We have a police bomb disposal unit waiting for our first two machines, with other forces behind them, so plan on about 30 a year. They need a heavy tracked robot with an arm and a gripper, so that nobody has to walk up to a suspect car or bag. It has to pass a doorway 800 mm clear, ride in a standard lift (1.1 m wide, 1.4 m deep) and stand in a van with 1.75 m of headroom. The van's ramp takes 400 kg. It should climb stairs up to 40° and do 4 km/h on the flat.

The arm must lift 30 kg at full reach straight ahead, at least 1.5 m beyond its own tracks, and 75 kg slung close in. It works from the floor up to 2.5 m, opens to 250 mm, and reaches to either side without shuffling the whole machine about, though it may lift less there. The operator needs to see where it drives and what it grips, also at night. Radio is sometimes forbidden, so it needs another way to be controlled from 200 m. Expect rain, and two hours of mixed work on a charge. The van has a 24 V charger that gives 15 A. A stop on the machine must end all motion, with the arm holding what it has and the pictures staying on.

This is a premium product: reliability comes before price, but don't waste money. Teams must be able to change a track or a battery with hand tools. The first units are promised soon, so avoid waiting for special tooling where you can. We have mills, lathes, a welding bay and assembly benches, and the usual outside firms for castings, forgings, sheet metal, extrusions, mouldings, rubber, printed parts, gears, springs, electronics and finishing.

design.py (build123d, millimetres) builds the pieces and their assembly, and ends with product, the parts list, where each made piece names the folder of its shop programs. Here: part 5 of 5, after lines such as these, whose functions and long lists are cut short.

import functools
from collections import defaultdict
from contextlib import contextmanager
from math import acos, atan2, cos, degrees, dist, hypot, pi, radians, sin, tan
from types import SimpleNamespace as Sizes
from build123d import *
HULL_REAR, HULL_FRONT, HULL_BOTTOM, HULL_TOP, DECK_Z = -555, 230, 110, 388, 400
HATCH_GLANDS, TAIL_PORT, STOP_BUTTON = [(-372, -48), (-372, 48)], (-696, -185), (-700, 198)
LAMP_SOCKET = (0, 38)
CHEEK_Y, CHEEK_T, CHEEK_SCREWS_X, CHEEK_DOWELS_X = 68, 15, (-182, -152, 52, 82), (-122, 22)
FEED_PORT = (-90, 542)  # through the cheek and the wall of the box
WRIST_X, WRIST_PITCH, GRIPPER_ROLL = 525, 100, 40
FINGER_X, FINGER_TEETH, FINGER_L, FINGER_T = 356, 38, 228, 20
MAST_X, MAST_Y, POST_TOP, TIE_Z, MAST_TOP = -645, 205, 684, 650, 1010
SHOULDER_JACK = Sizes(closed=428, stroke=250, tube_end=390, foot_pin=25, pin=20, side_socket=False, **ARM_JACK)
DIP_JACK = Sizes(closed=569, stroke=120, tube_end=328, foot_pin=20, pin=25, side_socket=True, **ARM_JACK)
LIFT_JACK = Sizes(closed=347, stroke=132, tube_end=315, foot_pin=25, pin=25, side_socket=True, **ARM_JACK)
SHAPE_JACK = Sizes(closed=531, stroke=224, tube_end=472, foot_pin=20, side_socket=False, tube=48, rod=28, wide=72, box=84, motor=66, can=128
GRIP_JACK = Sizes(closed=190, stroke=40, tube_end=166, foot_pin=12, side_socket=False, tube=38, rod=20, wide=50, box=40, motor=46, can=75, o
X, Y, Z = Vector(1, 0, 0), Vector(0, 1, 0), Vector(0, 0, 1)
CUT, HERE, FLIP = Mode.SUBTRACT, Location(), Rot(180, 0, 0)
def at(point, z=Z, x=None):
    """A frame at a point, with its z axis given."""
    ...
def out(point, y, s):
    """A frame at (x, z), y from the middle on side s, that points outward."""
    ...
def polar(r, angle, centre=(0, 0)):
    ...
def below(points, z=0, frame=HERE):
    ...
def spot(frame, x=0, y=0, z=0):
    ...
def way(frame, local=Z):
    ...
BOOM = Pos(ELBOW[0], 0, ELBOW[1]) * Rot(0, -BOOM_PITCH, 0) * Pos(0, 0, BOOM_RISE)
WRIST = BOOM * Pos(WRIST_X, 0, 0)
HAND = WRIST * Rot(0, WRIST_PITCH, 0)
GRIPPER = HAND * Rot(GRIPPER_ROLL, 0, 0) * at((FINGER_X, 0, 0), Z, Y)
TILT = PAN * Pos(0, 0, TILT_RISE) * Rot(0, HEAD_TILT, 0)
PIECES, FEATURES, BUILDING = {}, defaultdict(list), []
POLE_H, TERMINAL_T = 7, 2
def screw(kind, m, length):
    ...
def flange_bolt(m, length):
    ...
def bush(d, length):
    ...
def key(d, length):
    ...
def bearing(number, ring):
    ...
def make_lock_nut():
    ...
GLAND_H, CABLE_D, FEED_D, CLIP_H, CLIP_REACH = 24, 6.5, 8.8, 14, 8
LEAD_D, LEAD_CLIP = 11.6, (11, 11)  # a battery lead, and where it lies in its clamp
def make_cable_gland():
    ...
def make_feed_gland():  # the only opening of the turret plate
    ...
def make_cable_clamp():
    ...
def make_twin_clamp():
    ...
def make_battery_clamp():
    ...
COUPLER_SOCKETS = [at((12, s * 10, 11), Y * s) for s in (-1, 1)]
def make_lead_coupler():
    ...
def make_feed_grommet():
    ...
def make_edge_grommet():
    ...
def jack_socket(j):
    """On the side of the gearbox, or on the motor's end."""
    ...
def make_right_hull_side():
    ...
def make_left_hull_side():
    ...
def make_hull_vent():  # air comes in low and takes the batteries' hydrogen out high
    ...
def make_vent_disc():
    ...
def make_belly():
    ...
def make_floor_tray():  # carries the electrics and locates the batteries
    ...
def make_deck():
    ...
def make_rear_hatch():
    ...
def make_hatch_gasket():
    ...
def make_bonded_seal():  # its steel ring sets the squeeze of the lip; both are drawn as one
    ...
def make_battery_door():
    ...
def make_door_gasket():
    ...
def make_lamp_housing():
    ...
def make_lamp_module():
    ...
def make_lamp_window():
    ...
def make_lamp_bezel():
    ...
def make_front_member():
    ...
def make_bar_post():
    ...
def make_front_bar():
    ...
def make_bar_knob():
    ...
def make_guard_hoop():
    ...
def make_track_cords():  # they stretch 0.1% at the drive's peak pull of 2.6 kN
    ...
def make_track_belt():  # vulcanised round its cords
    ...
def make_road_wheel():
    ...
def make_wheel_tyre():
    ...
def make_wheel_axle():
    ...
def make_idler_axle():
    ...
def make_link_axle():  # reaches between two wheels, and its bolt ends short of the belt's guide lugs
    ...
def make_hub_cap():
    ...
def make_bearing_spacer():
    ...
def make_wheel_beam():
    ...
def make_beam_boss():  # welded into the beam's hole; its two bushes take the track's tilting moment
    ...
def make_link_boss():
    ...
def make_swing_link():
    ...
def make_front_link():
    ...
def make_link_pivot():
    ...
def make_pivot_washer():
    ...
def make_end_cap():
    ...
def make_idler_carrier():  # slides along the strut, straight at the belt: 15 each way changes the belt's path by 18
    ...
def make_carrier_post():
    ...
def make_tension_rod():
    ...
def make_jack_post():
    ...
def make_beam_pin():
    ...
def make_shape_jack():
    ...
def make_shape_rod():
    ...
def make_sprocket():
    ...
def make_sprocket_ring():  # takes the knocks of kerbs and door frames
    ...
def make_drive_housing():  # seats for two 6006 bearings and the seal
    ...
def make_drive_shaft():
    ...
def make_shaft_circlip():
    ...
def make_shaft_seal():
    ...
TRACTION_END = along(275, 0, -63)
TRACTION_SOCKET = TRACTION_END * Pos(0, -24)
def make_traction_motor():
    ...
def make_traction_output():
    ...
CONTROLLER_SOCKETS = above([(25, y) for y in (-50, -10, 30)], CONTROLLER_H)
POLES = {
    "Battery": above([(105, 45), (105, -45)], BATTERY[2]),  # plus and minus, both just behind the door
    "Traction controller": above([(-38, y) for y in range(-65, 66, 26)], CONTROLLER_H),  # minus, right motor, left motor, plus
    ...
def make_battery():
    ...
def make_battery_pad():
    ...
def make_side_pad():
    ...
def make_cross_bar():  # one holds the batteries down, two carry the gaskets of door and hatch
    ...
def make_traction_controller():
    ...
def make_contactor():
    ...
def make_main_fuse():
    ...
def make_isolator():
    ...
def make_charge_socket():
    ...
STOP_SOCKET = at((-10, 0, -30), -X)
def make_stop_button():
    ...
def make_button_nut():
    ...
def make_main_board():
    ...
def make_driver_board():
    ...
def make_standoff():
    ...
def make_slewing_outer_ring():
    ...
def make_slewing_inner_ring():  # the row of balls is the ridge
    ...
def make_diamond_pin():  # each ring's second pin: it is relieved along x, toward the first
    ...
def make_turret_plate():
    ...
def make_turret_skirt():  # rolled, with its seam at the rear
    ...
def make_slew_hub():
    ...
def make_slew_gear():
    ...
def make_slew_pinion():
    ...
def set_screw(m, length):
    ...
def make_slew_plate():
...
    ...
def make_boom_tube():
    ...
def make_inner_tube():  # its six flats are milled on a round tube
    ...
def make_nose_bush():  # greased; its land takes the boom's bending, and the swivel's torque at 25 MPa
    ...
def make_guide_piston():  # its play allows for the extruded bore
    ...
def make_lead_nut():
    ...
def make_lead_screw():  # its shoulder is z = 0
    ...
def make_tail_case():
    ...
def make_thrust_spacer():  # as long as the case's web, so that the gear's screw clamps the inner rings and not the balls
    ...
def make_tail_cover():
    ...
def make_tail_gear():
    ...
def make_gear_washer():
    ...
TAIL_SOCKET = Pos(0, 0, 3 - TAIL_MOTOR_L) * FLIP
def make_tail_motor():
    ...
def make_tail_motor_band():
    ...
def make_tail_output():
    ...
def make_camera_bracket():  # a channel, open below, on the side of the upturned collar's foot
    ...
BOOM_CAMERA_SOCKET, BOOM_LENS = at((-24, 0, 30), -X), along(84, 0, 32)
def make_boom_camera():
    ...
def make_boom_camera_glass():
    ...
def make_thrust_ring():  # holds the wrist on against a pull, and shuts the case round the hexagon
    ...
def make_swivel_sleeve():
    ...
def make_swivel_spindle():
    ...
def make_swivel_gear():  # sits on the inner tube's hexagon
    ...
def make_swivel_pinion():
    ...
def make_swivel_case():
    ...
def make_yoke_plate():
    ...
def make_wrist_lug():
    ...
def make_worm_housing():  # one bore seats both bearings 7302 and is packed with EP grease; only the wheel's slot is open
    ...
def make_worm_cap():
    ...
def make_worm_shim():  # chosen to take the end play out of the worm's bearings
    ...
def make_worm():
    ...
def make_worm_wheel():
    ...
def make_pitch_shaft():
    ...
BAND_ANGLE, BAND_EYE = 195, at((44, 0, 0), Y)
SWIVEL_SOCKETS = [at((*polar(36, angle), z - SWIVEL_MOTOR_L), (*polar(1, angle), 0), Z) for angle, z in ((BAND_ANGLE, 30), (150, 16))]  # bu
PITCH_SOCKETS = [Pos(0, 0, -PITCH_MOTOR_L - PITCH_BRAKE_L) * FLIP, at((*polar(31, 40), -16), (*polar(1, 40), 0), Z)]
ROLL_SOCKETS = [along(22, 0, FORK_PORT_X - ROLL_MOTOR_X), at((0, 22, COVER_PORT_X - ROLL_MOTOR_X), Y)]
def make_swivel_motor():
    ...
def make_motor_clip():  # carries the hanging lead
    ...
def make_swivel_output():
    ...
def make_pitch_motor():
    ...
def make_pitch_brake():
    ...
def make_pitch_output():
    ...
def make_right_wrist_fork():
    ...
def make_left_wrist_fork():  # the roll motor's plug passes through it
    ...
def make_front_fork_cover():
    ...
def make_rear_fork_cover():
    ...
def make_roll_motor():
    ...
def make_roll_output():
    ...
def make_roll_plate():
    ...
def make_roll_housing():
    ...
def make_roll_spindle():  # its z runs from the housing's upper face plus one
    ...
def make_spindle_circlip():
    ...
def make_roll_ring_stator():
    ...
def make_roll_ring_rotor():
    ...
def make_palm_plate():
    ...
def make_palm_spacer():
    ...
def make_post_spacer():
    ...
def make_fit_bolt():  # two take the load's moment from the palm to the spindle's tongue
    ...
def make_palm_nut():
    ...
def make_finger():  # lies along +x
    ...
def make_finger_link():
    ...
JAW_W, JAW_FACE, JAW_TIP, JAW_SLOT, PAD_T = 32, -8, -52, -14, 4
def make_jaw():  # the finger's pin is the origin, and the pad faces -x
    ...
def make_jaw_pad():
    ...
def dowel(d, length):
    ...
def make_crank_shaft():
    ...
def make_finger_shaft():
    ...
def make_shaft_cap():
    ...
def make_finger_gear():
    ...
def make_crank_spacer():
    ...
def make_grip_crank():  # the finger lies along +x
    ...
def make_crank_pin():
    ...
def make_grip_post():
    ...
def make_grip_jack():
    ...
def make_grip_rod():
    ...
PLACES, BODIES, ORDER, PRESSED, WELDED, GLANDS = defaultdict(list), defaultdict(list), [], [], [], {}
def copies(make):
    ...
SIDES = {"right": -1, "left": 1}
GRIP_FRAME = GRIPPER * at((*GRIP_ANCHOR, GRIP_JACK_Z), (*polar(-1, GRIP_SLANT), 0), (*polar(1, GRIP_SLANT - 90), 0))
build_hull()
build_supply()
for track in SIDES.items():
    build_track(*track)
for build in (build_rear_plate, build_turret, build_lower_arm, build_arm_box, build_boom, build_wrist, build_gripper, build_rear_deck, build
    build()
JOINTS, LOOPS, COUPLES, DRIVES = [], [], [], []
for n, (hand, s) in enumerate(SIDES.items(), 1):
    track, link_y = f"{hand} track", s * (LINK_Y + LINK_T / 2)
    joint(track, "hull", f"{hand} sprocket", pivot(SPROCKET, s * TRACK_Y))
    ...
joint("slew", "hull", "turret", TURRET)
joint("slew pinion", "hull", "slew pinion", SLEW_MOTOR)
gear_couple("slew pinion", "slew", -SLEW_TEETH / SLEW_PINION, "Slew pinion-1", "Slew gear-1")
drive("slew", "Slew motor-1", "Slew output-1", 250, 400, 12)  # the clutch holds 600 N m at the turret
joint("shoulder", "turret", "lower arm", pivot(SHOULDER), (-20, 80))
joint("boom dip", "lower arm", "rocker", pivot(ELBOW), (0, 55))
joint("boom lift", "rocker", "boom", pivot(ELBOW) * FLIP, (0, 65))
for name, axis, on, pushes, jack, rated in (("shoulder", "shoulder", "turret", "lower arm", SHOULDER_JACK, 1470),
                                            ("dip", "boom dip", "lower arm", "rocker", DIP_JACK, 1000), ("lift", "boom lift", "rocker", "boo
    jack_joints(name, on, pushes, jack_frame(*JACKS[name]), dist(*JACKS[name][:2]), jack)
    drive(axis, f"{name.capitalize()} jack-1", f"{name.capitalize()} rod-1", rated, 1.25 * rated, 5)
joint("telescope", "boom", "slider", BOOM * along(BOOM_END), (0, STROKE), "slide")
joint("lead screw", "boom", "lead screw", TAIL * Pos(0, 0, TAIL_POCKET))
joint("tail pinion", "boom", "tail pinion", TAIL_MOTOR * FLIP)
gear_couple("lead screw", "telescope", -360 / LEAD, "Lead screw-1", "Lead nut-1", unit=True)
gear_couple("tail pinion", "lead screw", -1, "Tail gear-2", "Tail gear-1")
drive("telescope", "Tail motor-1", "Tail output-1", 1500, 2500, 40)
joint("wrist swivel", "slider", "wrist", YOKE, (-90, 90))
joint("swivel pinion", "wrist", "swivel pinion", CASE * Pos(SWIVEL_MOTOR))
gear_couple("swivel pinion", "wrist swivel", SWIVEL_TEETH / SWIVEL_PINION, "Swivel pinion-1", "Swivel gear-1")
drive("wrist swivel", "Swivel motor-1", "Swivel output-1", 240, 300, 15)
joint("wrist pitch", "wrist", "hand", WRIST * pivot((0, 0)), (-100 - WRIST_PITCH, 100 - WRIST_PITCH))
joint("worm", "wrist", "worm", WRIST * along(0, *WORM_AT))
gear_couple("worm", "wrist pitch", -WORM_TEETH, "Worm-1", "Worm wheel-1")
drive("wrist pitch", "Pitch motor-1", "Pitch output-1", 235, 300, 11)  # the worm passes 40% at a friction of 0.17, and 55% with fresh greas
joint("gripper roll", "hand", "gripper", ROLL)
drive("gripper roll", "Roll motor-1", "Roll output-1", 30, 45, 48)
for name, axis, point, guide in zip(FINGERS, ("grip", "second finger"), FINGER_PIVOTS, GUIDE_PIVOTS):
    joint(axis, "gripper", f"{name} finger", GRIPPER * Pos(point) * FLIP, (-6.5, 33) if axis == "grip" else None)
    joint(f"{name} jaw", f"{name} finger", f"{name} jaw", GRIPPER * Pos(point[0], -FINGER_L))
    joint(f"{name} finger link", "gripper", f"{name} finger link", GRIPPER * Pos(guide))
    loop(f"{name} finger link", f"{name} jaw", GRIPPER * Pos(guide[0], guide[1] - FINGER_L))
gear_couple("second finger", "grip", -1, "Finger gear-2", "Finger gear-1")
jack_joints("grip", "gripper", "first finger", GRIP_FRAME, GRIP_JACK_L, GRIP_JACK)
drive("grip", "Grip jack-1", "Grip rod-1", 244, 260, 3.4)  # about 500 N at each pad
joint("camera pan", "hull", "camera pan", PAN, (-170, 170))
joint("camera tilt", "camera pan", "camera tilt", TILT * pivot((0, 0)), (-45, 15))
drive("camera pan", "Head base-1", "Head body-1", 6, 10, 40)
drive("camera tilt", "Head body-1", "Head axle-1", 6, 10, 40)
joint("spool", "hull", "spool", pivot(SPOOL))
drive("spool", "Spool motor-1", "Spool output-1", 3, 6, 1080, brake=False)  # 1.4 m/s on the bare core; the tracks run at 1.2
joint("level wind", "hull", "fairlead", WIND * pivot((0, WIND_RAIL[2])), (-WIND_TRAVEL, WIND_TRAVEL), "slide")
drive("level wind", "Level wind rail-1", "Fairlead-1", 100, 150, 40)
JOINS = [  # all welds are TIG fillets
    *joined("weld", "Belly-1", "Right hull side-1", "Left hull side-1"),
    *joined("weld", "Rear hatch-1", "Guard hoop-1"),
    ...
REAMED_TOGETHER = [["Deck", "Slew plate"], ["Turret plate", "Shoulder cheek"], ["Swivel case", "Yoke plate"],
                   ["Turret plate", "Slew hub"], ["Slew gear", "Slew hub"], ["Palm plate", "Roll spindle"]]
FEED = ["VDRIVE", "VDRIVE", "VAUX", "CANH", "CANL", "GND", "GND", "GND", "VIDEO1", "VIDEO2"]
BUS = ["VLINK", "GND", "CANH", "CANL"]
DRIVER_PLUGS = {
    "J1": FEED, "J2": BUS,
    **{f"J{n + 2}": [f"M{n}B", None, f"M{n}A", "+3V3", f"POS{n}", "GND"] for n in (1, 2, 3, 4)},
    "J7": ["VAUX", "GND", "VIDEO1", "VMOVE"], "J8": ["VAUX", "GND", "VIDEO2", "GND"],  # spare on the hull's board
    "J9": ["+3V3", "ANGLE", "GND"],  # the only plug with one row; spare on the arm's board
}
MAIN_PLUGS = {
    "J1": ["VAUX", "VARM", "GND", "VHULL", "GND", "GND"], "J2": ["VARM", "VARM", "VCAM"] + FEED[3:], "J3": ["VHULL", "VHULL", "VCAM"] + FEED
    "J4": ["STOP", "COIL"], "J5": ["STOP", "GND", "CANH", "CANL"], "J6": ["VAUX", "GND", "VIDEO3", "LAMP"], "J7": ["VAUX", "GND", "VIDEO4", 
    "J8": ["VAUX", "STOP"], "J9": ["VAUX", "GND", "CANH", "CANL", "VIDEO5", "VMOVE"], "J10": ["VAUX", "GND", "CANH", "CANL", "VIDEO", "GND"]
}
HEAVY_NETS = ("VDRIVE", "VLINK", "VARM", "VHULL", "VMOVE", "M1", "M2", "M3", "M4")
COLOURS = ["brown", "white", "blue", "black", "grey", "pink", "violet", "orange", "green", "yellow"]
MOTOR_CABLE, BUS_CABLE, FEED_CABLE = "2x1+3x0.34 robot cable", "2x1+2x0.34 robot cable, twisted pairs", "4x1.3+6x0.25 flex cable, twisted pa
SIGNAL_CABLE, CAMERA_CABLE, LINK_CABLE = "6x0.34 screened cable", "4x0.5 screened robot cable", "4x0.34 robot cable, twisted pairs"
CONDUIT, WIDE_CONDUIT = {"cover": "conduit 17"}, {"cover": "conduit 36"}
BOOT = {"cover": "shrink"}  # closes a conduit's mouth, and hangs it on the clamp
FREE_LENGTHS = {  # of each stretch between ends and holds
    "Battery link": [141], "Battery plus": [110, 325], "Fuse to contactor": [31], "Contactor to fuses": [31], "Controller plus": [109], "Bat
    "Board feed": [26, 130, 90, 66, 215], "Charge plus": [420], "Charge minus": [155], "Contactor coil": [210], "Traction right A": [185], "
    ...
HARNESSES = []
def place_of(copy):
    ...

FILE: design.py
def header(board, ref):
    return {"board": board, "ref": ref, "after": "@box wall" if board == ARM_DRIVER else HULL_WIRED, "fitted_in_place": True, "keyed": "length and marker sleeve"}


def plug(copy, frame, by, exit=None, stands=10):
    """A plug in a socket of a bought unit; exit is the way the cable leaves an angled plug."""
    mouth = place_of(copy) * frame * Pos(0, 0, stands)
    return {"on": copy, "by": by, "at": spot(mouth), "out": way(mouth)} | ({"exit": list(exit)} if exit else {})


def tail(copy, frame):
    return plug(copy, frame, "lead", stands=0)


def lug(copy, pole, toward, layer=0):
    stud = place_of(copy) * POLES[copy.rpartition("-")[0]][pole]
    return {"on": copy, "by": "ring M8", "at": spot(stud, z=POLE_H + layer * TERMINAL_T), "out": list(Vector(toward).normalized()), "row": way(stud)}


def gland(name):
    frame = place_of(GLANDS[name])
    return {"by": GLANDS[name], "at": spot(frame, z=9), "along": way(frame)}


def clamp(copy, s=1):
    reach, high = LEAD_CLIP if copy.startswith("Battery") else (CLIP_REACH, CLIP_H)
    return {"by": copy, "at": spot(place_of(copy), s * reach, 0, high), "along": way(place_of(copy), Y)}


def harness(name, after, *routes):
    """Each route is ends and holds in turn. Between them stand guide points, and a cover if that stretch has one."""
    entry, lengths = {"name": name, "ends": {}, "holds": {}, "runs": []} | ({"after": after} if after else {}), iter(FREE_LENGTHS[name])

    def label(stop):
        group, letter = (entry["holds"], "h") if "along" in stop else (entry["ends"], "x")
        found = next((k for k, v in group.items() if v == stop), f"{letter}{len(group) + 1}")
        group[found] = stop
        return found

    for first, *route in routes:
        run = {"via": [label(first)]}
        for stop in route:
            if isinstance(stop, tuple):
                run["via"].append(list(stop))
            elif "cover" in stop:
                run |= stop
            else:
                run["via"].insert(1, next(lengths))
                entry["runs"].append(run | {"via": run["via"] + [label(stop)]})
                run = {"via": [label(stop)]}
    HARNESSES.append(entry)
    return entry


def cable(name, kind, nets, amps, *route, after=None, far=None, d=CABLE_D):
    """One cable between two ends. nets are those of the first end's pins; at the far end its cores take the pins in turn."""
    cores = []
    for pin, net in enumerate(nets, 1):
        if net:
            k = len(cores)
            heavy = net.startswith(HEAVY_NETS) or net == "GND" and nets[0].startswith("V") and nets[:pin].count("GND") <= nets.count(nets[0])
            sizes = [part.split("x")[1] for part in kind.split()[0].split("+")]
            load = amps / nets.count(nets[0]) if heavy or pin == 1 else 0.4 if net in ("VAUX", "VCAM") else 0.05
            cores.append([f"{net}>{far[k]}" if far and far[k] != net else net, str(pin), str(k + 1), f"{COLOURS[k]} {sizes[0 if heavy else -1]} mm2", load])
    harness(name, after, route)["cables"] = [{"kind": kind, "d": d, "from": "x1", "to": "x2"} | ({"cores": cores} if cores else {})]


def strap(name, net, size, amps, *route):
    harness(name, HULL_WIRED, route)["wires"] = [[net, "x1.1", "x2.1", size, amps]]


MAIN, HULL_DRIVER, ARM_DRIVER, TRACTION = "Main board-1", "Driver board-1", "Driver board-2", "Traction controller-1"
HULL_WIRED = "Button nut-1"


def wire_supply():
    red, black, fuses = "50 mm2 silicone red", "50 mm2 silicone black", "Main fuse-1"
    strap("Battery link", "MID", black, 160, lug("Battery-1", 0, -X), (140, 0, 344), lug("Battery-2", 1, -X))
    strap("Battery plus", "PLUS", red, 160, lug("Battery-2", 0, -X), clamp("Battery clamp-4"), (-40, 136, 350), (-80, 150, 280), (-85, 158, 220), lug(fuses, 0, X))
    strap("Fuse to contactor", "VBAT", red, 160, lug(fuses, 1, X), lug("Contactor-1", 1, -X))
    strap("Contactor to fuses", "VSW", "16 mm2 silicone red", 32, lug("Contactor-1", 0, -X), lug(fuses, 4, X))
    strap("Controller plus", "VSW", red, 152, lug("Contactor-1", 0, -Y, 1), (-86, 38, 190), lug(TRACTION, 5, X))
    strap("Battery minus", "MINUS", black, 160, lug("Battery-1", 1, -X), clamp("Battery clamp-3"), (-40, -136, 350), (-85, -152, 270), (-120, -158, 175), (-200, -157, 142),
          clamp("Battery clamp-2"), (-380, -140, 140), (-440, -90, 185), (-485, -50, 235), lug("Isolator-1", 0, -Z))
    strap("Controller minus", "GND", black, 160, lug(TRACTION, 0, -X), clamp("Battery clamp-1"), (-372, -108, 142), (-425, -55, 180), (-482, -18, 235), lug("Isolator-1", 1, -Z))
    inlet = [tail("Charge socket-1", Pos(x, 0, -24) * FLIP) for x in (5, -5)]
    strap("Charge plus", "CHARGE", "AWG12 silicone orange", 15, inlet[0], (-440, 55, 230), (-350, 135, 190), (-240, 160, 198), lug(fuses, 2, -X))
    strap("Charge minus", "MINUS", "AWG12 silicone black", 15, inlet[1], (-480, 15, 315), (-490, -35, 330), lug("Isolator-1", 0, Z, 1))
    fork = {"at": [-229, 74, 195], "along": [0, 0, 1]}
    feed = harness("Board feed", HULL_WIRED, (header(MAIN, "J1"), fork), (fork, (-225, 110, 235), lug(fuses, 3, -X)), (fork, (-220, 95, 222), lug(fuses, 5, -X)),
                   (fork, (-212, 76, 215), lug(fuses, 6, -X)), (fork, (-205, 30, 215), (-178, -60, 200), lug(TRACTION, 0, (-1, 1, 0), 1)))
    feed["wires"] = [["VAUX", "x1.1", "x2.1", "AWG14 silicone orange", 5], ["VARM", "x1.2", "x3.1", "AWG12 silicone red", 18], ["VHULL", "x1.4", "x4.1", "AWG12 silicone yellow", 14],
                     *(["GND", f"x1.{pin}", "x5.1", "AWG12 silicone black", 12.4] for pin in (3, 5, 6))]
    cable("Contactor coil", "2x0.5 flex cable", MAIN_PLUGS["J4"], 0.3, header(MAIN, "J4"), (-215, 85, 180), (-190, 60, 160), (-120, 58, 160),
          tail("Contactor-1", at((*polar(29, 235), 30), (*polar(1, 235), 0), Z)), after=HULL_WIRED, d=5)
    for n, (hand, s) in enumerate(SIDES.items(), 1):
        motor = f"Traction motor-{n}"
        for k, pole in enumerate("AB"):
            strap(f"Traction {hand} {pole}", f"T{n}{pole}", "16 mm2 silicone blue", 76, tail(motor, TRACTION_END * Pos(s * 32, 18 * s * (2 * k - 1))),
                  lug(TRACTION, 2 * n - 1 + k, X))
        cable(f"Traction {hand} feedback", SIGNAL_CABLE, [f"{net}{n}" for net in ("BRAKE", "RETURN", "ENC5V", "ENC0V", "ENCA", "ENCB")], 0.8,
              plug(TRACTION, CONTROLLER_SOCKETS[2 * n - 2], "M12 8"), plug(motor, TRACTION_SOCKET, "M12 8"), after=HULL_WIRED)
    cable("Traction bus", CAMERA_CABLE, MAIN_PLUGS["J5"], 0.1, header(MAIN, "J5"), (-250, 60, 235), (-150, -20, 245), (-105, -50, 270),
          plug(TRACTION, CONTROLLER_SOCKETS[1], "M12 5"), after=HULL_WIRED)
    cable("Hull feed", FEED_CABLE, MAIN_PLUGS["J3"], 14, header(MAIN, "J3"), (-305, -20, 235), header(HULL_DRIVER, "J1"), after=HULL_WIRED, far=FEED, d=FEED_D)
    cable("Arm feed", FEED_CABLE, MAIN_PLUGS["J2"], 18, header(MAIN, "J2"), (-200, 25, 230), (-100, 12, 240), tail("Slip ring stator-1", FLIP), after="@deck", d=FEED_D)


def wire_hull():
    cable("Slew", "2x1 flex cable", DRIVER_PLUGS["J4"][:3], 4.2, header(HULL_DRIVER, "J4"), (-320, -5, 205), (-420, 0, 230), plug("Slew motor-1", SLEW_MOTOR_END, "M12 power 4"), after=HULL_WIRED)
    cable("Turret angle", "3x0.34 screened cable", DRIVER_PLUGS["J9"], 0.05, header(HULL_DRIVER, "J9"), (-190, -55, 250), (-110, -30, 275),
          tail("Slip ring stator-1", Pos(-7, 0) * FLIP), after="@deck", d=4.8)
    for n, (hand, s) in enumerate(SIDES.items(), 1):
        cable(f"Shape jack {hand}", MOTOR_CABLE, DRIVER_PLUGS[f"J{n + 4}"], 4.2, header(HULL_DRIVER, f"J{n + 4}"), (-200, -40 + 30 * s, 215), (-52, -20 + 50 * s, 236), gland(f"Shape jack {hand}"),
              plug(f"Shape jack-{n}", jack_socket(SHAPE_JACK), "M12 power 5"), after=HULL_WIRED)
        cable(f"Lamp {hand}", CAMERA_CABLE, MAIN_PLUGS[f"J{n + 5}"], 0.6, header(MAIN, f"J{n + 5}"), (-245, 50 + 70 * s, 222), (-160, s * 165, 250), (-120, s * 169, 345),
              clamp(f"Cable clamp-{n}"), (70, s * 165, 368), (125, s * 150, 378), (150, s * 90, 365), plug(f"Lamp module-{n}", below([LAMP_SOCKET], 5)[0], "M12 4"), after=HULL_WIRED)


def wire_rear_deck():
    cable("Spool", MOTOR_CABLE, DRIVER_PLUGS["J3"], 4.7, header(HULL_DRIVER, "J3"), (-365, -50, 280), gland("Spool"), (-372, -100, 500), (-380, -150, 470),
          (-435, -156, 458), (-480, -156, 458), tail("Spool motor-1", SPOOL_LEAD), after="@rear deck")
    cable("Camera head", SIGNAL_CABLE, MAIN_PLUGS["J9"], 1.5, header(MAIN, "J9"), (-365, 52, 260), gland("Camera head"), (-360, 0, 560), (-345, -160, 615), plug("Head base-1", HEAD_SOCKET, "M12 8"))
    cable("Zoom camera", LINK_CABLE, ["VAUX", "GND", "VIDEO5", "ZOOM"], 0.7, plug("Head axle-1", out((0, 0), TILT_Y, -1), "M8 4", way(TILT, Z), 0),
          plug("Zoom camera-1", ZOOM_SOCKET, "M12 4", way(TILT, X)), d=5.2)
    cable("Radio", SIGNAL_CABLE, MAIN_PLUGS["J10"], 0.7, header(MAIN, "J10"), (-400, 20, 225), (-450, -40, 330), gland("Radio"), (-670, -140, 335), (*TAIL_PORT, DECK_Z),
          plug("Radio-1", RADIO_SOCKETS[1], "M12 8") | {"keyed": "marker sleeve"})
    cable("Level wind", BUS_CABLE, BUS, 0.5, header(HULL_DRIVER, "J2"), (-390, -30, 240), (-465, 0, 335), gland("Level wind"), (-640, 10, 325), (-650, -30, 295),
          plug("Level wind rail-1", WIND_SOCKET, "M12 power 4"))
    cable("Stop loop", "2x0.5 flex cable", MAIN_PLUGS["J8"], 0.4, header(MAIN, "J8"), (-400, 62, 235), (-465, 50, 335), gland("Stop loop"), plug("Stop button-1", STOP_SOCKET, "M8 3", stands=0))
    for name, aerial, socket, s in (("Video aerial", "Video mast-1", RADIO_SOCKETS[0], -1), ("Whip aerial", "Whip aerial-1", RADIO_SOCKETS[2], 1)):
        cable(name, "coax RG58", [], 0, plug("Radio-1", socket, "BNC"), (-712, s * 170, 520), (-725, s * 198, 665), plug(aerial, AERIAL_SOCKET, "BNC"), d=5)
    cable("Microphone", "2x0.25 screened cable", ["MIC", "GND"], 0.01, tail("Microphone-1", MICROPHONE_LEAD), {"tie": "Video mast-1", "at": [MAST_X, -MAST_Y - 11.6, 785], "along": [0, 0, 1]},
          (-680, -238, 690), (-715, -215, 520), plug("Radio-1", RADIO_SOCKETS[4], "M12 4"), d=4)
    cable("Fibre", "fibre", [], 0, plug("Radio-1", RADIO_SOCKETS[3], "LC"), (-640, 168, 460), (-560, 205, 490), (-520, 215, 518), tail("Fibre joint-1", Pos(0, 0, 26)), d=3)
    cable("Fibre tail", "fibre", [], 0, tail("Fibre winding-1", at((CORE_D / 2, 0, 26), (-1, 0, -1), Y)), plug("Fibre joint rotor-1", ROTOR_SOCKET, "LC", stands=0), d=3)


def wire_arm():
    def box(ref, name):
        return header(ARM_DRIVER, ref), gland(name)

    def jack(name, sizes, exit):
        return plug(f"{name} jack-1", jack_socket(sizes), "M12 power 5", exit)

    cable("Turret feed", FEED_CABLE, FEED, 18, header(ARM_DRIVER, "J1"), (FEED_PORT[0], -110, FEED_PORT[1]), (FEED_PORT[0], -CHEEK_Y, FEED_PORT[1]),
          gland("Turret feed"), tail("Slip ring rotor-1", Pos(0, 0, ROTOR_H)), after="@box wall", d=FEED_D)
    cable("Turret camera", LINK_CABLE, DRIVER_PLUGS["J8"], 0.2, *box("J8", "Turret camera"), plug("Turret camera-1", TURRET_CAMERA_SOCKET, "M8 4"))
    cable("Shoulder", MOTOR_CABLE, DRIVER_PLUGS["J3"], 8.3, *box("J3", "Shoulder"), (-170, -135, 830), jack("Shoulder", SHOULDER_JACK, -Y))
    cable("Dip", MOTOR_CABLE, DRIVER_PLUGS["J6"], 8.3, *box("J6", "Dip"), (15, -160, 760), (40, -115, 850), jack("Dip", DIP_JACK, Z))
    cable("Lift", MOTOR_CABLE, DRIVER_PLUGS["J5"], 8.3, *box("J5", "Lift"), (-110, -150, 790), clamp("Twin clamp-2"), jack("Lift", LIFT_JACK, -Z))
    cable("Telescope", MOTOR_CABLE, DRIVER_PLUGS["J4"], 6.3, *box("J4", "Telescope"), (-125, -130, 790), clamp("Twin clamp-2", -1),
          {"at": [-23, -82, 931], "along": [0, -0.2, 1]}, CONDUIT, (-90, -135, 1030), (-225, -140, 1120), (-262, -138, 1250), plug("Tail motor-1", TAIL_SOCKET, "M12 power 5", (0, -0.4, -0.9)))
    cable("Boom camera", CAMERA_CABLE, DRIVER_PLUGS["J7"], 0.3, *box("J7", "Boom camera"), (-75, -190, 830), clamp("Twin clamp-1", -1), (-70, -50, 950), (-70, 50, 985), clamp("Twin clamp-3"),
          (-110, 120, 1350), plug("Boom camera-1", BOOM_CAMERA_SOCKET, "M12 4"))
    cable("Wrist", BUS_CABLE, BUS, 8.8, *box("J2", "Wrist"), (-78, -114, 700), (-120, -135, 810), clamp("Twin clamp-1"), (-70, -50, 970), (-70, 50, 1005), clamp("Twin clamp-3", -1), (-125, 100, 1320),
          plug("Lead coupler-1", COUPLER_SOCKETS[0], "M12 power 4"))
    eye = place_of("Motor clip-1") * BAND_EYE
    cable("Hanging lead", BUS_CABLE, BUS, 8.8, plug("Lead coupler-1", COUPLER_SOCKETS[1], "M12 power 4"), clamp("Cable clamp-3"), BOOT, {"at": [98, 136, 1378], "along": [0, 0, -1]},
          WIDE_CONDUIT, (110, 105, 1080), (122, 72, 925), (168, 10, 870), (218, -56, 925), (222, -80, 1080), {"at": spot(eye, z=60), "along": way(eye)},
          BOOT, {"by": "Motor clip-1", "at": spot(eye), "along": way(eye)}, plug("Swivel motor-1", SWIVEL_SOCKETS[0], "M12 power 4", way(eye, -Z)))


def wire_wrist():
    cable("Pitch", BUS_CABLE, BUS, 8.8, plug("Swivel motor-1", SWIVEL_SOCKETS[1], "M12 power 4", way(BOOM, (0, 0.5, 0.866))), plug("Pitch brake-1", PITCH_SOCKETS[0], "M12 power 4", -Y))
    cable("Roll", BUS_CABLE, BUS, 4.6, plug("Pitch motor-1", PITCH_SOCKETS[1], "M12 power 4"), tuple(spot(WRIST, -70, 190, -20)), plug("Roll motor-1", ROLL_SOCKETS[0], "M12 power 4"))
    cable("Roll ring", BUS_CABLE, BUS, 2.5, plug("Roll motor-1", ROLL_SOCKETS[1], "M12 power 4", way(HAND, X)), tail("Roll ring stator-1", at((*polar(24.5, 65), 6.5), (*polar(1, 65), 0), Z)))
    cable("Grip", BUS_CABLE, BUS, 2.5, tail("Roll ring rotor-1", at((*polar(24, 130 + GRIPPER_ROLL), 15), (*polar(1, 130 + GRIPPER_ROLL), 0), Z)), tuple(spot(GRIPPER, -70, 95, 70)),
          plug("Grip jack-1", jack_socket(GRIP_JACK), "M12 power 4", way(GRIP_FRAME, -X)))


for wire in (wire_supply, wire_hull, wire_rear_deck, wire_arm, wire_wrist):
    wire()

if __name__ == "__main__":
    assembly = Compound(children=[
        *copies(make_belly),  # Belly
        *copies(make_right_hull_side),  # Right hull side
        *copies(make_left_hull_side),  # Left hull side
        *copies(make_link_pivot),  # Link pivot
        *copies(screw("Sunk", 8, 20)),  # Sunk screw M8x20
        *copies(make_jack_post),  # Jack post
        *copies(make_hull_vent),  # Hull vent
        *copies(make_vent_disc),  # Vent disc
        *copies(screw("Button", 5, 12)),  # Button screw M5x12
        *copies(make_floor_tray),  # Floor tray
        *copies(make_traction_controller),  # Traction controller
        *copies(screw("Cap", 5, 12)),  # Cap screw M5x12
        *copies(make_contactor),  # Contactor
        *copies(make_main_fuse),  # Main fuse
        *copies(make_standoff),  # Standoff
        *copies(make_main_board),  # Main board
        *copies(screw("Cap", 3, 6)),  # Cap screw M3x6
        *copies(make_driver_board),  # Driver board
        *copies(make_battery_clamp),  # Battery clamp
        *copies(screw("Button", 3, 25)),  # Button screw M3x25
        *copies(screw("Button", 6, 12)),  # Button screw M6x12
        *copies(make_cable_gland),  # Cable gland
        *copies(make_cross_bar),  # Cross bar
        *copies(screw("Button", 8, 25)),  # Button screw M8x25
        *copies(make_side_pad),  # Side pad
        *copies(make_battery),  # Battery
        *copies(make_battery_pad),  # Battery pad
        *copies(make_cable_clamp),  # Cable clamp
        *copies(make_drive_housing),  # Drive housing
        *copies(bearing("6006", "inner")),  # Bearing 6006 inner
        *copies(bearing("6006", "outer")),  # Bearing 6006 outer
        *copies(make_shaft_seal),  # Shaft seal
        *copies(make_drive_shaft),  # Drive shaft
        *copies(make_shaft_circlip),  # Shaft circlip
        *copies(key(25, 45)),  # Key 8x45
        *copies(key(30, 36)),  # Key 8x36
        *copies(make_traction_motor),  # Traction motor
        *copies(make_traction_output),  # Traction output
        *copies(screw("Cap", 8, 35)),  # Cap screw M8x35
        *copies(make_wheel_beam),  # Wheel beam
        *copies(make_beam_boss),  # Beam boss
        *copies(make_beam_pin),  # Beam pin
        *copies(bush(30, 16.5)),  # Bush 30x16
        *copies(make_wheel_axle),  # Wheel axle
        *copies(flange_bolt(12, 20)),  # Flange bolt M12x20
        *copies(make_swing_link),  # Swing link
        *copies(make_link_axle),  # Link axle
        *copies(make_link_boss),  # Link boss
        *copies(flange_bolt(16, 25)),  # Flange bolt M16x25
        *copies(make_front_link),  # Front link
        *copies(make_pivot_washer),  # Pivot washer
        *copies(make_idler_carrier),  # Idler carrier
        *copies(make_idler_axle),  # Idler axle
        *copies(make_carrier_post),  # Carrier post
        *copies(make_tension_rod),  # Tension rod
        *copies(make_lock_nut),  # Lock nut
        *copies(flange_bolt(16, 50)),  # Flange bolt M16x50
        *copies(flange_bolt(12, 35)),  # Flange bolt M12x35
        *copies(make_road_wheel),  # Road wheel
        *copies(make_wheel_tyre),  # Wheel tyre
        *copies(bearing("6004", "inner")),  # Bearing 6004 inner
        *copies(bearing("6004", "outer")),  # Bearing 6004 outer
        *copies(make_bearing_spacer),  # Bearing spacer
        *copies(make_hub_cap),  # Hub cap
        *copies(flange_bolt(12, 25)),  # Flange bolt M12x25
        *copies(make_shape_jack),  # Shape jack
        *copies(make_shape_rod),  # Shape rod
        *copies(make_sprocket),  # Sprocket
        *copies(make_end_cap),  # End cap
        *copies(make_sprocket_ring),  # Sprocket ring
        *copies(screw("Button", 4, 12)),  # Button screw M4x12
        *copies(make_track_cords),  # Track cords
        *copies(make_track_belt),  # Track belt
        *copies(make_isolator),  # Isolator
        *copies(screw("Cap", 6, 16)),  # Cap screw M6x16
        *copies(make_charge_socket),  # Charge socket
        *copies(make_button_nut),  # Button nut
        *copies(make_deck),  # Deck
        *copies(dowel(8, 24)),  # Dowel 8x24
        *copies(make_diamond_pin),  # Diamond pin
        *copies(dowel(8, 60)),  # Dowel 8x60
        *copies(make_slewing_outer_ring),  # Slewing outer ring
        *copies(make_slewing_inner_ring),  # Slewing inner ring
        *copies(screw("Cap", 10, 45)),  # Cap screw M10x45
        *copies(make_turret_plate),  # Turret plate
        *copies(dowel(8, 28)),  # Dowel 8x28
        *copies(make_shoulder_cheek),  # Shoulder cheek
        *copies(make_edge_grommet),  # Edge grommet
        *copies(flange_bolt(8, 16)),  # Flange bolt M8x16
        *copies(make_feed_gland),  # Feed gland
        *copies(screw("Cap", 8, 25)),  # Cap screw M8x25
        *copies(make_slew_hub),  # Slew hub
        *copies(screw("Cap", 10, 30)),  # Cap screw M10x30
        *copies(make_slew_gear),  # Slew gear
        *copies(make_slew_post),  # Slew post
        *copies(make_slew_plate),  # Slew plate
        *copies(make_slew_motor),  # Slew motor
        *copies(make_slew_output),  # Slew output
        *copies(screw("Cap", 6, 20)),  # Cap screw M6x20
        *copies(make_slew_pinion),  # Slew pinion
        *copies(set_screw(5, 6)),  # Set screw M5x6
        *copies(make_slip_ring_stator),  # Slip ring stator
        *copies(make_slip_ring_rotor),  # Slip ring rotor
        *copies(screw("Cap", 5, 16)),  # Cap screw M5x16
        *copies(screw("Cap", 8, 60)),  # Cap screw M8x60
        *copies(screw("Cap", 6, 25)),  # Cap screw M6x25
        *copies(make_turret_skirt),  # Turret skirt
        *copies(make_shoulder_boss),  # Shoulder boss
        *copies(make_right_arm_tube),  # Right arm tube
        *copies(make_left_arm_tube),  # Left arm tube
        *copies(make_head_plate),  # Head plate
        *copies(make_jack_lug),  # Jack lug
        *copies(make_arm_web),  # Arm web
        *copies(bush(25, 21.5)),  # Bush 25x21
        *copies(make_tube_plug),  # Tube plug
        *copies(make_twin_clamp),  # Twin clamp
        *copies(make_shoulder_pin),  # Shoulder pin
        *copies(make_shoulder_jack),  # Shoulder jack
        *copies(make_shoulder_rod),  # Shoulder rod
        *copies(make_anchor_spacer),  # Anchor spacer
        *copies(make_dip_jack),  # Dip jack
        *copies(make_dip_rod),  # Dip rod
        *copies(make_eye_spacer),  # Eye spacer
        *copies(make_jack_pin),  # Jack pin
        *copies(make_boom_collar),  # Boom collar
        *copies(make_right_cradle_plate),  # Right cradle plate
        *copies(screw("Sunk", 8, 30)),  # Sunk screw M8x30
        *copies(bush(25, 16.5)),  # Bush 25x16
        *copies(make_left_cradle_plate),  # Left cradle plate
        *copies(make_tail_spacer),  # Tail spacer
        *copies(make_tail_pin),  # Tail pin
        *copies(make_rocker_plate),  # Rocker plate
        *copies(make_rocker_stub),  # Rocker stub
        *copies(make_elbow_pin),  # Elbow pin
        *copies(make_rocker_bridge),  # Rocker bridge
        *copies(make_lift_jack),  # Lift jack
        *copies(make_lift_rod),  # Lift rod
        *copies(make_box_floor),  # Box floor
        *copies(make_box_pillar),  # Box pillar
        *copies(screw("Sunk", 4, 12)),  # Sunk screw M4x12
        *copies(make_box_gasket),  # Box gasket
        *copies(make_box_wall),  # Box wall
        *copies(make_feed_grommet),  # Feed grommet
        *copies(make_box_lid),  # Box lid
        *copies(make_turret_camera),  # Turret camera
        *copies(make_turret_camera_window),  # Turret camera window
        *copies(screw("Cap", 4, 12)),  # Cap screw M4x12
        *copies(screw("Cap", 4, 16)),  # Cap screw M4x16
        *copies(make_boom_tube),  # Boom tube
        *copies(make_clamping_lever),  # Clamping lever
        *copies(make_camera_bracket),  # Camera bracket
        *copies(make_boom_camera),  # Boom camera
        *copies(make_boom_camera_glass),  # Boom camera glass
        *copies(screw("Button", 8, 16)),  # Button screw M8x16
        *copies(make_lead_coupler),  # Lead coupler
        *copies(make_lead_nut),  # Lead nut
        *copies(make_lead_screw),  # Lead screw
        *copies(make_guide_piston),  # Guide piston
        *copies(make_inner_tube),  # Inner tube
        *copies(screw("Cap", 4, 55)),  # Cap screw M4x55
        *copies(make_nose_bush),  # Nose bush
        *copies(make_tail_case),  # Tail case
        *copies(bearing("7001", "inner")),  # Bearing 7001 inner
        *copies(bearing("7001", "outer")),  # Bearing 7001 outer
        *copies(make_thrust_spacer),  # Thrust spacer
        *copies(make_tail_motor),  # Tail motor
        *copies(make_tail_motor_band),  # Tail motor band
        *copies(make_tail_output),  # Tail output
        *copies(set_screw(6, 12)),  # Set screw M6x12
        *copies(key(12, 12)),  # Key 4x12
        *copies(make_tail_gear),  # Tail gear
        *copies(make_gear_washer),  # Gear washer
        *copies(make_tail_cover),  # Tail cover
        *copies(screw("Sunk", 4, 16)),  # Sunk screw M4x16
        *copies(make_swivel_case),  # Swivel case
        *copies(make_swivel_motor),  # Swivel motor
        *copies(make_swivel_output),  # Swivel output
        *copies(make_motor_clip),  # Motor clip
        *copies(make_pitch_motor),  # Pitch motor
        *copies(make_pitch_brake),  # Pitch brake
        *copies(make_pitch_output),  # Pitch output
        *copies(screw("Sunk", 5, 16)),  # Sunk screw M5x16
        *copies(make_swivel_pinion),  # Swivel pinion
        *copies(make_thrust_ring),  # Thrust ring
        *copies(make_swivel_gear),  # Swivel gear
        *copies(make_swivel_sleeve),  # Swivel sleeve
        *copies(make_yoke_plate),  # Yoke plate
        *copies(bearing("7302", "inner")),  # Bearing 7302 inner
        *copies(bearing("7302", "outer")),  # Bearing 7302 outer
        *copies(make_worm),  # Worm
        *copies(key(14, 25)),  # Key 5x25
        *copies(make_worm_housing),  # Worm housing
        *copies(make_worm_shim),  # Worm shim
        *copies(make_worm_cap),  # Worm cap
        *copies(set_screw(6, 4)),  # Set screw M6x4
        *copies(make_pitch_shaft),  # Pitch shaft
        *copies(make_worm_wheel),  # Worm wheel
        *copies(make_wrist_lug),  # Wrist lug
        *copies(make_swivel_spindle),  # Swivel spindle
        *copies(screw("Sunk", 8, 25)),  # Sunk screw M8x25
        *copies(screw("Sunk", 4, 20)),  # Sunk screw M4x20
        *copies(make_right_wrist_fork),  # Right wrist fork
        *copies(make_left_wrist_fork),  # Left wrist fork
        *copies(make_roll_housing),  # Roll housing
        *copies(bearing("6005", "inner")),  # Bearing 6005 inner
        *copies(bearing("6005", "outer")),  # Bearing 6005 outer
        *copies(make_roll_ring_stator),  # Roll ring stator
        *copies(make_roll_ring_rotor),  # Roll ring rotor
        *copies(screw("Cap", 3, 8)),  # Cap screw M3x8
        *copies(make_roll_spindle),  # Roll spindle
        *copies(make_spindle_circlip),  # Spindle circlip
        *copies(make_roll_plate),  # Roll plate
        *copies(make_roll_motor),  # Roll motor
        *copies(make_roll_output),  # Roll output
        *copies(make_front_fork_cover),  # Front fork cover
        *copies(screw("Button", 4, 8)),  # Button screw M4x8
        *copies(make_rear_fork_cover),  # Rear fork cover
        *copies(make_palm_plate),  # Palm plate
        *copies(bush(20, 9.5)),  # Bush 20x9
        *copies(dowel(8, 40)),  # Dowel 8x40
        *copies(make_crank_shaft),  # Crank shaft
        *copies(make_finger),  # Finger
        *copies(make_jaw),  # Jaw
        *copies(dowel(8, 32)),  # Dowel 8x32
        *copies(make_finger_link),  # Finger link
        *copies(make_jaw_pad),  # Jaw pad
        *copies(make_finger_shaft),  # Finger shaft
        *copies(make_palm_spacer),  # Palm spacer
        *copies(make_post_spacer),  # Post spacer
        *copies(make_fit_bolt),  # Fit bolt
        *copies(screw("Button", 8, 50)),  # Button screw M8x50
        *copies(make_palm_nut),  # Palm nut
        *copies(make_finger_gear),  # Finger gear
        *copies(make_crank_spacer),  # Crank spacer
        *copies(make_grip_crank),  # Grip crank
        *copies(make_crank_pin),  # Crank pin
        *copies(flange_bolt(6, 10)),  # Flange bolt M6x10
        *copies(make_shaft_cap),  # Shaft cap
        *copies(screw("Button", 8, 12)),  # Button screw M8x12
        *copies(make_grip_post),  # Grip post
        *copies(make_grip_jack),  # Grip jack
        *copies(make_grip_rod),  # Grip rod
        *copies(make_hatch_gasket),  # Hatch gasket
        *copies(make_rear_hatch),  # Rear hatch
        *copies(make_guard_hoop),  # Guard hoop
        *copies(make_stop_button),  # Stop button
        *copies(make_reel_core),  # Reel core
        *copies(make_reel_flange),  # Reel flange
        *copies(make_reel_shaft),  # Reel shaft
        *copies(make_reel_stub),  # Reel stub
        *copies(make_fibre_winding),  # Fibre winding
        *copies(make_drive_stand),  # Drive stand
        *copies(bush(25, 11.5)),  # Bush 25x11
        *copies(make_idle_stand),  # Idle stand
        *copies(key(12, 20)),  # Key 4x20
        *copies(make_spool_motor),  # Spool motor
        *copies(make_spool_output),  # Spool output
        *copies(screw("Cap", 5, 45)),  # Cap screw M5x45
        *copies(make_bonded_seal),  # Bonded seal
        *copies(make_fibre_joint),  # Fibre joint

        *copies(make_fibre_joint_rotor),  # Fibre joint rotor
        *copies(make_level_wind_rail),  # Level wind rail
        *copies(make_fairlead),  # Fairlead
        *copies(make_radio),  # Radio
        *copies(make_mast_tie),  # Mast tie
        *copies(make_mast_post),  # Mast post
        *copies(screw("Cap", 6, 40)),  # Cap screw M6x40
        *copies(flange_bolt(12, 30)),  # Flange bolt M12x30
        *copies(make_spool_cover),  # Spool cover
        *copies(screw("Button", 5, 60)),  # Button screw M5x60
        *copies(make_mount_screw),  # Mount screw
        *copies(make_head_shelf),  # Head shelf
        *copies(make_head_base),  # Head base
        *copies(make_head_body),  # Head body
        *copies(make_head_axle),  # Head axle
        *copies(make_head_bracket),  # Head bracket
        *copies(make_zoom_camera),  # Zoom camera
        *copies(make_zoom_glass),  # Zoom glass
        *copies(make_video_mast),  # Video mast
        *copies(make_radome),  # Radome
        *copies(make_microphone),  # Microphone
        *copies(make_whip_aerial),  # Whip aerial
        *copies(make_door_gasket),  # Door gasket
        *copies(make_battery_door),  # Battery door
        *copies(make_lamp_housing),  # Lamp housing
        *copies(make_lamp_module),  # Lamp module
        *copies(make_lamp_window),  # Lamp window
        *copies(make_lamp_bezel),  # Lamp bezel
        *copies(make_front_member),  # Front member
        *copies(make_bar_post),  # Bar post
        *copies(make_front_bar),  # Front bar
        *copies(screw("Cap", 6, 45)),  # Cap screw M6x45
        *copies(make_bar_knob),  # Bar knob
    ])

    for name, entry in PIECES.items():
        threads = [{"male": False, "d": f.tap, "pitch": f.pitch, "from": spot(f.frame), "to": spot(f.frame, z=-f.thread)}
                   for f in FEATURES[name] if f.kind == "hole" and f.tap]
        if threads:
            entry["threads"] = entry.get("threads", []) + threads

    product = {
        "name": "Tracked bomb disposal robot",
        "yearly": 30,
        "pieces": PIECES,
        "bodies": BODIES,
        "joins": JOINS,
        "joints": JOINTS,
        "loops": LOOPS,
        "couples": COUPLES,
        "drives": DRIVES,
        "rolls": {"along": [1, 0, 0], "wheels": []},
        "tools": [{"on": "Palm plate-1", "at": spot(GRIPPER, 0, (JAW_SLOT + JAW_TIP) / 2 - FINGER_L), "payload_kg": 30}],  # at full reach ahead; tipping halves it with the arm slewed sideways
        "carries": [{"on": ["Dowel 8x40-3"], "newtons": 740}],  # 75 kg slung from the palm's pin, with the hand hanging and the boom drawn in
        "tolerances": {"together": REAMED_TOGETHER},
        "harnesses": HARNESSES,
        "order": ORDER,
        "show": [
            {"move": {"roll": 327, "right track": 240, "left track": 240, "spool": -170, "level wind": 30, "camera tilt": -20, "boom dip": 1}, "seconds": 1},
            {"move": {"shoulder": 32, "boom dip": 3, "boom lift": 14, "telescope": 340, "wrist pitch": -28, "grip": 30, "gripper roll": -40, "camera pan": 15}, "seconds": 2},
            {"move": {"boom dip": 12}, "seconds": 0.8},
            {"move": {"grip": 4}, "seconds": 0.6},
            {"move": {"shoulder": 0, "boom dip": 2, "boom lift": 22, "wrist pitch": -78, "slew": 50, "camera pan": 40}, "seconds": 1.8},
            {"move": {"telescope": 20, "wrist swivel": 45, "gripper roll": 90}, "seconds": 1.2},
        ],
        "spec": {"grams": 330000, "size": [1295, 697, 1560], "volts": 24},  # the mass is an estimate for the series
    }
